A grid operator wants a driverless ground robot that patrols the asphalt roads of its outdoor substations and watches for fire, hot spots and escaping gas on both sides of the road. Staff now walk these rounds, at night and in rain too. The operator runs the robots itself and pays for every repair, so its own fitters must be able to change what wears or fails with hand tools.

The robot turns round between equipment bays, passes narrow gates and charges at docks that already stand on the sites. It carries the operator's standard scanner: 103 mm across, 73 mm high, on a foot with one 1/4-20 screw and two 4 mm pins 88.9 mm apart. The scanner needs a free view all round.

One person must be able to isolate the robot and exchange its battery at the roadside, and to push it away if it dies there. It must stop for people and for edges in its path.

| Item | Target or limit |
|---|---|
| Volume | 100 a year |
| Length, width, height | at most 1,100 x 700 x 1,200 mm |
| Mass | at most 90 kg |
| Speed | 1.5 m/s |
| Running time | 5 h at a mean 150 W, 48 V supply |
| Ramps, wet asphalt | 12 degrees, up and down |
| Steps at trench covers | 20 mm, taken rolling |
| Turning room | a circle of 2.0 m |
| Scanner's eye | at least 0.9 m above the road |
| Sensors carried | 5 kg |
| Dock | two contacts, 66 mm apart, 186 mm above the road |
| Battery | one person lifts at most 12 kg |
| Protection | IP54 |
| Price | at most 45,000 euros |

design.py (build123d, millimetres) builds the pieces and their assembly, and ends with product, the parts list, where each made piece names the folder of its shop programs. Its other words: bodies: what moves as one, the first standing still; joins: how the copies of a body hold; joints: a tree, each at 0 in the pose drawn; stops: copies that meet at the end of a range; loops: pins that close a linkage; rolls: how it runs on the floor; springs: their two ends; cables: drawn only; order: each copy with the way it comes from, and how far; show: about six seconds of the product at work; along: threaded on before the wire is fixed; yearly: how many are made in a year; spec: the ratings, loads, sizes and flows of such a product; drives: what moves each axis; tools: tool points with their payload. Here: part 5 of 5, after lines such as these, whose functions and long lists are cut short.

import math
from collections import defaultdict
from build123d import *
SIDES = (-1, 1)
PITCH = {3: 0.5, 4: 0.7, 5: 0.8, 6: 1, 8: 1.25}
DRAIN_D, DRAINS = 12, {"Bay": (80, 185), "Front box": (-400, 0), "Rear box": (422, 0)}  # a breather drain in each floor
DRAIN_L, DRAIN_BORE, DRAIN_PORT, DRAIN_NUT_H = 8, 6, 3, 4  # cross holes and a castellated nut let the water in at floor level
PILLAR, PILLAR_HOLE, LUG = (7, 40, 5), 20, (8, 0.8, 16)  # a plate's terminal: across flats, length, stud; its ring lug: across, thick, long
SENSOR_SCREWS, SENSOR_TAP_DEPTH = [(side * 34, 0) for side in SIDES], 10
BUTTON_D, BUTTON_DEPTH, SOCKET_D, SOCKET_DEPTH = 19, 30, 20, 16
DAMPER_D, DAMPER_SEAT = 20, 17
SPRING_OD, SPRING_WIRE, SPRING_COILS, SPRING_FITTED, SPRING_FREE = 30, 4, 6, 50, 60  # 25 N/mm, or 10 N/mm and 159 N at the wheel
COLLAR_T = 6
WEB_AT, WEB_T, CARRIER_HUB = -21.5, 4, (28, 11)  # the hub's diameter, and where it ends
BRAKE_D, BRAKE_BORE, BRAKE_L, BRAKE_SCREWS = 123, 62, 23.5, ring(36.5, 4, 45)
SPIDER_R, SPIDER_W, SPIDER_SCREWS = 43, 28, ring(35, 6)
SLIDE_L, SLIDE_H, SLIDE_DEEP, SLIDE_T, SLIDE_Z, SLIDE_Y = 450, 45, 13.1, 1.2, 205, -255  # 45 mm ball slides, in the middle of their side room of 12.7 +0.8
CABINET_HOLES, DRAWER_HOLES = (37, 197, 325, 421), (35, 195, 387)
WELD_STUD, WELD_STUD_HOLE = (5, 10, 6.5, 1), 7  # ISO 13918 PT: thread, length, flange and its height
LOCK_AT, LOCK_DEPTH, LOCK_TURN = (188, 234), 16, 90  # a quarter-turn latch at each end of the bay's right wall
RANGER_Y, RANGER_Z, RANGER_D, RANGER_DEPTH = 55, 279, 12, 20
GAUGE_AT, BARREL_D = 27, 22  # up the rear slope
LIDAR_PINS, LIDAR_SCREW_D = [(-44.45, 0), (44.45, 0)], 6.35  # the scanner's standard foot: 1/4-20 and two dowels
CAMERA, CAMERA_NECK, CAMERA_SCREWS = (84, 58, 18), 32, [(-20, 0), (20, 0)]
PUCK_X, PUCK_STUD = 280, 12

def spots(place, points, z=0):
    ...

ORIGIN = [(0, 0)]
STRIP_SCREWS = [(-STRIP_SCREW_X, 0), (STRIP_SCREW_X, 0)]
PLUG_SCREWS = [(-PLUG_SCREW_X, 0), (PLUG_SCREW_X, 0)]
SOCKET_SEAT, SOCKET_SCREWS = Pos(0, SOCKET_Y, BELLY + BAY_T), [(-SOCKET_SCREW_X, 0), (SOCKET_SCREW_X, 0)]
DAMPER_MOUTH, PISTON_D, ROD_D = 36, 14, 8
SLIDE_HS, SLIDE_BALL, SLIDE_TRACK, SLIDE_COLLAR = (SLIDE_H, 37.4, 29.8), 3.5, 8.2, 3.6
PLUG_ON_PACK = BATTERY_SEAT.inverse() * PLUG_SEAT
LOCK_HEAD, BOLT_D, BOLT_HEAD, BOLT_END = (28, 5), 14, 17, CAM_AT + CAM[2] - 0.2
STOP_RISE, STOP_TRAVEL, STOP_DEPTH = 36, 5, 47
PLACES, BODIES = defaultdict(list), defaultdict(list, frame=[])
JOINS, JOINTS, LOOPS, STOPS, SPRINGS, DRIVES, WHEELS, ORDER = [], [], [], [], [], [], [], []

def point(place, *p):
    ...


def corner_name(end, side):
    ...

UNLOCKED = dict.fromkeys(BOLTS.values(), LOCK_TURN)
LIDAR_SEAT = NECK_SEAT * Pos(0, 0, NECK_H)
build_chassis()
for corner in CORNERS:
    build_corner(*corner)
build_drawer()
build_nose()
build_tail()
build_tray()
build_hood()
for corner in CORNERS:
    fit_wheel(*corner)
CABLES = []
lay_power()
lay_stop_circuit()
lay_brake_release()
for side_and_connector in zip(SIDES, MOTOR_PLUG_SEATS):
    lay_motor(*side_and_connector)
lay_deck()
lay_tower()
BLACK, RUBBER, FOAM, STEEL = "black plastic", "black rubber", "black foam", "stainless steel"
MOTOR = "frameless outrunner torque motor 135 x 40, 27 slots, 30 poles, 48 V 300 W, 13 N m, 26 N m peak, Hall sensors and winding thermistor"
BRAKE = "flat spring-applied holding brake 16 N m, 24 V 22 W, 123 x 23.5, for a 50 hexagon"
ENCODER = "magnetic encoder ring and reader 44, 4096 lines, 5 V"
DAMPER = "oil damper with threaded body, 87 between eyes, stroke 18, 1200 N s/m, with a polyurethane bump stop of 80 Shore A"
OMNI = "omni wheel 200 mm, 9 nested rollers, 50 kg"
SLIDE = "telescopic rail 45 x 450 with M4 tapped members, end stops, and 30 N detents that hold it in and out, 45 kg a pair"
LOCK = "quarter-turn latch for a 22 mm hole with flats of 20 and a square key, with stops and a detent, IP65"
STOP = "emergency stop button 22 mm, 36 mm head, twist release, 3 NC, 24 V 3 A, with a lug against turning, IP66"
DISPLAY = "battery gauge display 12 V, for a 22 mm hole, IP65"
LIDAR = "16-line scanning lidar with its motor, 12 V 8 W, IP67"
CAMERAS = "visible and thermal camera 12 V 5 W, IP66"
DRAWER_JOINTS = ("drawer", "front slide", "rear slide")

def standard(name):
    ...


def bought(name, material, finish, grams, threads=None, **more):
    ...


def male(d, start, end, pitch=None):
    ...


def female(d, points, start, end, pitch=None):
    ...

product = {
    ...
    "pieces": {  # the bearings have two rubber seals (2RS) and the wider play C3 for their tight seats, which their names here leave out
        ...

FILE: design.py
        "Clinch nut M5": {"bought": "CLINCH M5"},
        "Set screw M3x5": standard("ISO4026 M3x5"),
        "Lidar screw": bought("socket cap screw 1/4-20 UNC x 5/8", "stainless steel 304", STEEL, 7, male(LIDAR_SCREW_D, 0, -16, 1.27)),
        "Shoulder screw 10x70": bought("shoulder screw 10 x 70, M8, ISO 7379, stainless", "stainless steel 304", STEEL, 57, male(8, -2.8, -13)),
        "Shoulder screw 8x40": bought("shoulder screw 8 x 40, M6, ISO 7379, stainless", "stainless steel 304", STEEL, 23, male(6, -2.6, -11)),
        "Lock nut M6": standard("ISO7040 M6"),
        "Lock nut M8": standard("ISO7040 M8"),
        "Flange nut M8": bought("serrated flange nut M8, class 8, zinc plated, DIN 6923", "steel, class 8", "zinc steel", 8, female(8, ORIGIN, 0, 8)),
        "Flange nut M5": bought("serrated flange nut M5, class 8, zinc plated, DIN 6923", "steel, class 8", "zinc steel", 2, female(5, ORIGIN, 0, 5)),
        "Weld stud M5x10": bought("weld stud M5 x 10, ISO 13918 PT, steel 4.8, copper plated", "mild steel S235", "copper plated steel", 1.4, male(5, 2, WELD_STUD[1])),
        "Panel nut M12": bought("panel nut M12 x 1", "nickel brass", "nickel", 2, female(12, ORIGIN, 0, 3, 1)),
        "Panel nut M19": bought("panel nut M19 x 1", "nickel brass", "nickel", 4, female(19, ORIGIN, 0, 3, 1)),
        "Panel nut M20": bought("panel nut M20 x 1", "nickel brass", "nickel", 4, female(20, ORIGIN, 0, 3, 1)),
        "Panel nut M22": bought("panel nut M22 x 1.5", "nickel brass", "nickel", 4, female(22, ORIGIN, 0, 4, 1.5)),
        "Rivet nut M5": bought("blind rivet nut M5, flat head, sheet 0.5-3, steel", "zinc steel", "zinc steel", 2, female(5, ORIGIN, -6.5, -12)),
        "Standoff M3x10": {"bought": "STANDOFF M3x10"},
        "Standoff M5x10": {"bought": "STANDOFF M5x10"},
        "Guide pin": bought("headed weld pin 6 x 22 with a cone point, stainless", "stainless steel 304", STEEL, 5),

        "Terminal pillar": bought("hexagon pillar M4 x 40, male and female, 7 across flats, brass", "nickel brass", "nickel", 13, male(4, 0, -PILLAR[2]) + female(4, ORIGIN, PILLAR[1], PILLAR[1] - 10)),
        "Ring lug": bought("crimp ring terminal M4, 1.5 to 2.5 mm2, DIN 46237", "tinned copper", "tin", 1),
        "Dowel 4x10": {"bought": "ISO2338 4x10"},
        "Gasket spacer": bought("spacer ring 6.4 x 12 x 2, stainless", "stainless steel 304", STEEL, 1.3),
        "Deck spacer": bought("spacer ring 6.4 x 12 x 4, stainless", "stainless steel 304", STEEL, 2.6),
        "Key": bought("parallel key DIN6885 A 5 x 5 x 28, steel C45", "steel C45", "bright steel", 5),
        "Circlip 17": bought("shaft circlip DIN 471 17 x 1, groove 16.2 x 1.1", "spring steel", "blackened spring steel", 0.8),
        "Circlip 15": bought("shaft circlip DIN 471 15 x 1, groove 14.3 x 1.1", "spring steel", "blackened spring steel", 0.7),
        "Bush": bought("flanged plain bush 10 x 12 x 12, flange 18, plastic", "filled pa6 with solid lubricant", "dark grey plastic", 1),
        "Bearing 6002 inner": {"bought": "BEARING 6002"},
        "Bearing 6002 outer": {"bought": "BEARING 6002"},
        "Bearing 6003 inner": {"bought": "BEARING 6003"},
        "Bearing 6003 outer": {"bought": "BEARING 6003"},
        "Shaft seal": bought("rotary shaft seal 17 x 30 x 7, type A, nbr", "rubber", RUBBER, 7),
        "O-ring 132x2": {"bought": "ORING 132x2"},
        "O-ring 118x3": bought("O-ring 118 x 3, silicone, 40 Shore A", "silicone", RUBBER, 3.1),
        "O-ring 105x3": bought("O-ring 105 x 3, silicone, 40 Shore A", "silicone", RUBBER, 2.8),
        "O-ring 90x3": bought("O-ring 90 x 3, silicone, 40 Shore A", "silicone", RUBBER, 2.4),
        "O-ring 84x3": bought("O-ring 84 x 3, silicone, 40 Shore A", "silicone", RUBBER, 2.3),
        "O-ring 74x3": bought("O-ring 74 x 3, silicone, 40 Shore A", "silicone", RUBBER, 2.0),
        "O-ring 48x3": bought("O-ring 48 x 3, silicone, 40 Shore A", "silicone", RUBBER, 1.3),
        "O-ring 14x3": bought("O-ring 14 x 3, silicone, 40 Shore A", "silicone", RUBBER, 0.4),
        "Potting": bought("soft polyurethane potting resin", "polyurethane rubber", RUBBER, 2),
        "Motor connector": bought("hybrid panel socket 20 mm with its plug, 3 x 20 A and 14 signal poles, IP67", "zinc alloy", "nickel", 55, male(SOCKET_D, 0, -10, 1)),
        "Inlet filter": bought("disc of dust filter mat 81 x 10, class G4, slit for a cable", "polyester felt", "white felt", 2),
        "Outlet screen": bought("filter cassette 60 x 60 x 10, holes at 50, with a stainless screen of 0.8 mm slots", "PA6", BLACK, 14),
        "Outlet mat": bought("disc of dust filter mat 58 x 8, class G4", "polyester felt", "white felt", 1),
        "Grommet": bought("rubber grommet for a 40 mm hole, 40 x 32, 2 mm panel", "rubber", RUBBER, 5, flexible=True),
        "Lead bush": bought("slit rubber cable bush 6 x 17 x 10 for a 16 mm hole, EPDM, IP66", "rubber EPDM", RUBBER, 2.4),
        "Loom seal": bought("membrane cable entry grommet for a 40 mm hole, 9 cables, 2 mm panel, IP66", "rubber", RUBBER, 11, flexible=True),
        "Stop cable seal": bought("membrane cable entry grommet for a 24 mm hole, 2 cables, 2 mm panel, IP66", "rubber", RUBBER, 4, flexible=True),
        "Breather drain": bought("breather drain M12 x 1 with cross holes and its sealing washer, IP66", "nickel brass", "nickel", 14, male(DRAIN_D, 0, -DRAIN_L, 1)),
        "Drain nut": bought("castellated panel nut M12 x 1 for a breather drain", "nickel brass", "nickel", 2, female(DRAIN_D, ORIGIN, 0, DRAIN_NUT_H, 1)),
        "Damper body": bought(DAMPER, "steel", "chrome", 65, male(DAMPER_D, DAMPER_MOUTH + 20, DAMPER_SEAT + SPRING_FITTED + COLLAR_T, 1)),
        "Damper rod": bought(DAMPER, "steel", "chrome", 47),
        "Damper bump stop": bought(DAMPER, "rubber PU", RUBBER, 1.2),
        "Tyre": bought("solid tyre 200 x 66, bore 155, for a 158 mm rim", "rubber NR", RUBBER, 850),
        "Stator stack": bought(MOTOR, "laminated silicon steel", "steel", 1630),
        "Stator windings": bought(MOTOR, "copper", "copper", 250),
        "Magnet ring": bought(MOTOR, "steel ring with neodymium magnets", "nickel", 650),
        "Brake body": bought(BRAKE, "mild steel S235", "zinc steel", 1180, female(4, BRAKE_SCREWS, WEB_AT, WEB_AT - 9)),
        "Brake discs": bought(BRAKE, "steel disc with linings", "black linings", 120),
        "Encoder reader": bought(ENCODER, "potted board", BLACK, 5),
        "Encoder ring": bought(ENCODER, "steel with bonded ferrite", "dark grey", 8),
        "Omni spider": bought(OMNI, "aluminium with steel arms", "#2a2a2e paint", 640, female(5, SPIDER_SCREWS, SPIDER_W / 2, SPIDER_W / 2 - 16)),
        "Omni roller": bought(OMNI, "rubber on a nylon core", "#35312f rubber", 100),
        "Cabinet rail": bought(SLIDE, "zinc steel", "zinc steel", 242, female(4, [(-x, 0) for x in CABINET_HOLES], 0, SLIDE_COLLAR)),
        "Middle rail": bought(SLIDE, "zinc steel", "zinc steel", 229),
        "Drawer rail": bought(SLIDE, "zinc steel", "zinc steel", 183, female(4, [(-x, 0) for x in DRAWER_HOLES], SLIDE_DEEP, SLIDE_DEEP - SLIDE_COLLAR)),
        "Battery": bought("lithium iron phosphate battery pack 48 V 20 Ah, 30 A, IP65, with two sunk handles, fuse, BMS protection and thermistor", "cells in a steel case", "#1d3557 paint", 10500,
                          [{"male": False, "d": 4, "pitch": PITCH[4], "from": point(place, 0, 0, 0), "to": point(place, 0, 0, -8)} for place in spots(PLUG_ON_PACK, PLUG_SCREWS)]),
        "Battery plug": bought("blind-mate drawer connector plug, keyed and touch-proof, with face seal, 2 x 50 A with pilot and CAN contacts", "PBT-GF30 V0", BLACK, 55),
        "Battery socket": bought("blind-mate drawer connector socket, floating 2 mm each way, 2 x 50 A with pilot and CAN contacts", "PBT-GF30 V0", BLACK, 130, female(4, SOCKET_SCREWS, 0, 12)),
        "Lock body": bought(LOCK, "zinc alloy", "chrome", 32, male(BARREL_D, 0, -LOCK_DEPTH, 1.5)),
        "Lock bolt": bought(LOCK, "zinc alloy", "chrome", 20, female(5, ORIGIN, -BOLT_END, 13 - BOLT_END)),
        "Lock cam": bought("flat cam 27 x 14 x 4 with a 7 mm square, for a quarter-turn latch", "zinc steel", "zinc steel", 12),
        "Power button": bought("panel push button 19 mm, latching, 5 A, IP65", "stainless steel 304", STEEL, 25, male(BUTTON_D, 0, -16, 1)),
        "Reset button": bought("panel push button 19 mm, momentary, 5 A, IP65", "stainless steel 304", STEEL, 25, male(BUTTON_D, 0, -16, 1)),
        "Brake release switch": bought("key switch 19 mm, 2 NO and 1 NC, 24 V 3 A, key held while on, IP65", "stainless steel 304", STEEL, 35, male(BUTTON_D, 0, -16, 1)),
        "Release button": bought("panel push button 19 mm, momentary, 5 A, IP65", "stainless steel 304", STEEL, 25, male(BUTTON_D, 0, -16, 1)),
        "Charge socket": bought("sealed panel socket 20 mm, 2 poles, 60 V 10 A", "zinc alloy", "nickel", 20, male(SOCKET_D, 0, -10, 1)),
        "Service socket": bought("sealed panel socket 20 mm, 8 poles, Ethernet", "zinc alloy", "nickel", 20, male(SOCKET_D, 0, -10, 1)),
        "Servo drive": bought("dual servo drive 48 V, 2 x 15 A, 30 A peak, CAN, with safe torque off, dynamic braking when off, brake chopper, thermistor inputs, brake and encoder outputs", "aluminium", "black paint", 450),
        "Brake resistor": bought("aluminium-housed braking resistor 10 ohm 100 W", "aluminium", "aluminium", 130),
        "Converter 24 V": bought("isolated DC-DC converter 48 V to 24 V 4 A", "aluminium", "aluminium", 270),
        "Converter 12 V": bought("isolated DC-DC converter 48 V to 12 V 12 A", "aluminium", "aluminium", 290),
        "Contactor": bought("sealed DC contactor 60 V 50 A with mirror contact, coil 24 V 3 W", "PBT-GF30 V0", BLACK, 190),
        "Precharge relay": bought("precharge relay 60 V with 22 ohm 25 W resistor, and an output delayed 0.5 s, coil 24 V 1 W", "PBT-GF30 V0", BLACK, 70),
        "Safety relay": bought("configurable safety relay 24 V, 3 x 6 A: two-channel stop with manual reset, feedback loop, watchdog, four OSSD pairs with automatic restart, "
                               "speed and direction monitor for two encoders, four field-select outputs, two request inputs and two PNP status outputs", "PA6 V0", "yellow plastic", 260),
        "Buffer battery": bought("lithium iron phosphate buffer battery 24 V 1.1 Ah with charger, fuse, BMS protection and thermistor", "cells in an ABS case", "#1d3557 plastic", 380),
        "Hood socket": bought("blind-mate rack connector socket, floating 2 mm each way, 2 x 15 A and 32 poles of 3 A, shielded", "PBT-GF30 V0", BLACK, 80),
        "Hood plug": bought("blind-mate rack connector plug, 2 x 15 A and 32 poles of 3 A, shielded", "PBT-GF30 V0", BLACK, 80),
        "Front lamp": bought("sealed LED strip lamp, white, 12 V 2 W, IP67", "PC", "#dfe3e8 plastic", 22, female(3, STRIP_SCREWS, 0, 5)),
        "Rear lamp": bought("sealed LED strip lamp, amber, 12 V 2 W, IP67", "PC", "#f0a020 plastic", 18, female(3, STRIP_SCREWS, 0, 5)),
        "Ranger": bought("ultrasonic range sensor M12, 12 V 0.3 W, IP67", "nickel brass", "#8a8e94 paint", 15, male(RANGER_D, 0, -RANGER_DEPTH, 1)),
        "Track sensor": bought("time-of-flight area sensor 80 x 37 x 25 with face gasket, 120 x 80 degrees, 3 m, two switching outputs, six field sets on four select inputs, 24 V 4 W, IP67",
                               "aluminium", "black paint", 190, female(4, SENSOR_SCREWS, 0, -SENSOR_TAP_DEPTH)),
        "Stop button body": bought(STOP, "pa6", "grey plastic", 14, male(BARREL_D, 0, -13, 1.5)),
        "Stop button head": bought(STOP, "pa6", "red plastic", 11),
        "Stop button contacts": bought(STOP, "pa6", "grey plastic", 28),
        "Stop button seal": bought("panel sealing washer 22 x 30 x 1.5 with a notch, EPDM, 50 Shore A", "rubber EPDM", RUBBER, 0.6),
        "Gauge": bought(DISPLAY, "ABS", BLACK, 20, male(BARREL_D, 0, -12, 1.5)),
        "Gauge glass": bought(DISPLAY, "glass", "#9fb2c2 plastic", 2),
        "Computer": bought("fanless industrial computer 12 V 35 W with inertial unit, CAN and audio amplifier", "aluminium", "#2b2d31 paint", 1250),
        "Radio switch": bought("Ethernet switch with three 12 V feeding ports, radio router and satellite receiver, 12 V 8 W", "steel", "#2f5d8a paint", 380),
        "Microphone": bought("weatherproof USB microphone module with face gasket, 5 V 0.5 W", "ABS", BLACK, 45),
        "Loudspeaker": bought("weatherproof loudspeaker with face gasket, 8 ohm 10 W", "steel and ferrite", "black paint", 210),
        "Lidar base": bought(LIDAR, "aluminium", "#8b8f96 paint", 280, female(LIDAR_SCREW_D, ORIGIN, 0, 10, 1.27)),
        "Lidar window": bought(LIDAR, "PC", "#0d1f33 plastic", 45),
        "Lidar cap": bought(LIDAR, "aluminium", "#8b8f96 paint", 130),
        "Lidar head": bought(LIDAR, "aluminium", "black paint", 380),
        "Flame detector": bought("infrared flame detector 12 V 2 W, RS-485", "aluminium", "#d23a44 paint", 420),
        "Camera": bought(CAMERAS, "aluminium", "white paint", 210, female(3, CAMERA_SCREWS, 0, 8)),
        "Camera glass": bought(CAMERAS, "glass", "#7f8a88 plastic", 8),
        "Antenna": bought("satellite and radio puck antenna, M12 stud, with its sealing pad, IP67", "ASA", BLACK, 45, male(PUCK_STUD, 0, -14, 1)),
        "Gas detector": bought("gas and smoke detector module 12 V 1.5 W, RS-485", "ABS", "grey plastic", 140),
        "Fan": bought("axial fan 60 x 60 x 25, 12 V 3.6 W, 55 m3/h, 120 Pa", "pbt, glass-filled", BLACK, 70),
        "Fan guard": bought("finger guard 60 x 60 x 4, holes at 50", "PA6", BLACK, 7),
    },
    "bodies": dict(BODIES),
    # Screws in tapped metal and clinch nuts get a medium threadlocker, which also seals those that the weather reaches; no join says so
    "joins": JOINS,
    "joints": JOINTS,
    "loops": LOOPS,
    "stops": STOPS,
    "springs": SPRINGS,
    "drives": DRIVES,
    # Only the rear tyres grip, and on a cross slope they also hold the nose from swinging, so slope and cross slope count together.
    # Routes are taught, and the inertial unit keeps it, within 15 degrees nose up or 10 nose down with 1 across; each further degree
    # across, up to 7, takes 1.5 off both. So it takes steep ramps on the fall line, and doesn't turn on them. Anywhere within these limits,
    # with its payload or without, it needs a friction of 0.43 (wet asphalt gives 0.5), 13 N m of a motor and 12 N m of a 16 N m brake at most.
    "rolls": {"along": [-1, 0, 0], "wheels": WHEELS},  # it also steers, by the rear wheels' difference in speed
    "tools": [{"on": "Lidar collar-1", "at": point(LIDAR_SEAT, 0, 0, 0), "payload_kg": 5}],
    # Rails; none is over 57 V, and none is joined to the chassis
    #   48 V, 30 A: the battery with its own fuse, over the drawer connector to the power board. The dock's plates and the charge socket
    #     (5 A) feed it through a diode each and a 10 A fuse, so neither is live from the battery or from the other. A 30 A fuse leads over
    #     the contactor to the servo drive (4 mm2 wires); a 5 A fuse over the power button to both converters (2 x 1 mm2).
    #     The precharge relay fills the drive's capacitors through 22 ohm (2.5 A) for 0.5 s before it lets the contactor close.
    #     Braking energy that a full or cold pack refuses goes from 56.5 V through the drive's chopper into the brake resistor (320 W peak).
    #   24 V, 4 A: the 24 V converter, to the safety relay, the track sensors and the buffer battery's charger, and from the relay's
    #     contacts to the precharge relay, the contactor's coil, and the drive's safe torque off and brake supply.
    #   24 V, 2 A: the buffer battery, over the brake release to both brakes' poles in the motor connectors.
    #   12 V, 12 A: the 12 V converter, over the hood's plug (2 x 1.5 mm2) to the computer, the radio switch and the control board with
    #     its 3 A fuse (2 x 1 mm2 each, on a JST VH at the board).
    #   5 V and 3.3 V, 0.2 A: regulators on the control board.
    # Loads
    #   Hub motors (13 A peak each), their thermistors, Hall sensors, encoders and brakes (held at half voltage once open): the servo
    #     drive's two axes, one 7 mm hybrid cable each over a connector on the rear box; it parts in the axle into the stator's lead
    #     (3 x 0.75 mm2, Halls and thermistor), a brake lead and an encoder lead.
    #   Stop button: two closed channels over the hood's plug to the safety relay (5 mm), which takes the drive's torque off, drops the
    #     contactor and lets the brakes close. The reset button (3 mm) starts it again, but only if the contactor's mirror contact has
    #     closed. The relay also needs the control board's heartbeat (4 mm), which stops when the drawer's pilot opens.
    #   Track sensors, two ahead and two astern: the safety relay, 5 mm eight-core cables (24 V, two outputs, four select lines). The outputs
    #     are on only while the field is clear, and the two fields at each end overlap: either sensor, or a broken lead, stops it. The relay
    #     reads both wheels' encoders from the drive (5 mm), and selects the fields by speed and direction. The control board asks for
    #     the ramp and dock fields, and is told of a stop or a barred way, in the heartbeat's cable; the relay grants them only at their speed.
    #       ahead, to 1.5 m/s: objects and drops within 1 m, over the wheels' whole width; it stops in 0.7 m
    #       ahead or astern, to 0.5 m/s: within 0.5 m; it stops in 0.12 m, or 0.3 m down a wet ramp
    #       ramp, to 0.5 m/s: the same, but ground that rises or falls evenly by up to 15 degrees counts as road
    #       on the spot, the nose at 0.3 m/s at most: all four, within the swept circle. The flanks are bare, so the lidar clears the
    #         circle first, and the drive keeps to 13 N m, or 85 N at the nose
    #       dock, to 0.1 m/s and for 0.6 m: objects ahead are muted, drops are not (ISO 3691-4); the panels flash, and it stops in 13 mm
    #     An occupied field is a protective stop: the drive brakes, the contactor stays in, and only travel toward that field is barred.
    #     It may back away, and goes on by itself 2 s after the field clears. Overspeed or travel into a barred field latches as the button does.
    #   Brake release (3 mm two-core cables): the key only arms it, and its closed contact opens the safety relay's loop. The current runs on
    #     over the hood's plug, through the stop button's third contact and the hold-to-run button on the tower's right side, and back to the
    #     brakes; the drive's brake outputs block the back feed. Letting go or pressing the stop closes them. It works for half an hour with
    #     the pack flat or out. The dead drive shorts the phases: pushing at 0.2 m/s takes 90 N, and on 15 degrees it rolls at about 0.6 m/s.
    #   Fan, light panels, corner lamps: transistor outputs of the control board, 3 mm two-core cables.
    #   Rangers, flame and gas detectors, gauge: the control board's RS-485 bus with 12 V, four-core cables; it is biased to idle at 0.4 V.
    #   Every line that leaves the control board has a surge diode, and its inputs an RC filter too.
    #   Servo drive and battery management (over the hood's plug), computer: the control board's CAN bus.
    #   The control board's JST XH plugs differ by their job: two ways for lamps and fan, three for CAN, four for sensors, five for the
    #     battery's CAN with its pilot, seven for the safety relay, whose 24 V the board's optocouplers switch onto its inputs (IEC 61131-2).
    #   Lidar (with its motor) and cameras: the radio switch's three feeding ports. Service socket (over the hood's plug) and computer:
    #     its plain ports. Antenna: its twin coaxial cable.
    #   Loudspeaker and microphone: the computer's amplifier and USB port, 3 mm cables.
    "cables": CABLES,
    "order": ORDER,
    "show": [
        {"light": True, "move": {"roll": 900, "lidar scan": 1440}, "seconds": 1.8},
        {"move": {"lidar scan": 2160}, "seconds": 0.6, "steady": True},
        {"move": {"roll": 300, "lidar scan": 3240}, "seconds": 1.3},
        {"move": {"stop button": STOP_TRAVEL, **UNLOCKED}, "seconds": 0.3},
        {"move": dict.fromkeys(DRAWER_JOINTS, SLIDE_L / 2), "seconds": 1},
        {"move": dict.fromkeys(DRAWER_JOINTS, 0), "seconds": 0.9},
        {"move": {"stop button": 0, **dict.fromkeys(UNLOCKED, 0)}, "seconds": 0.3},
    ],
    "spec": {
        "grams": 70000,
        "volts": 48, "watts": 150, "ip": 54, "run_hours": 5,
        "loads": [{"joint": corner_name(1, side) + " wheel", "newton_metres": 26} for side in SIDES],
    },
}
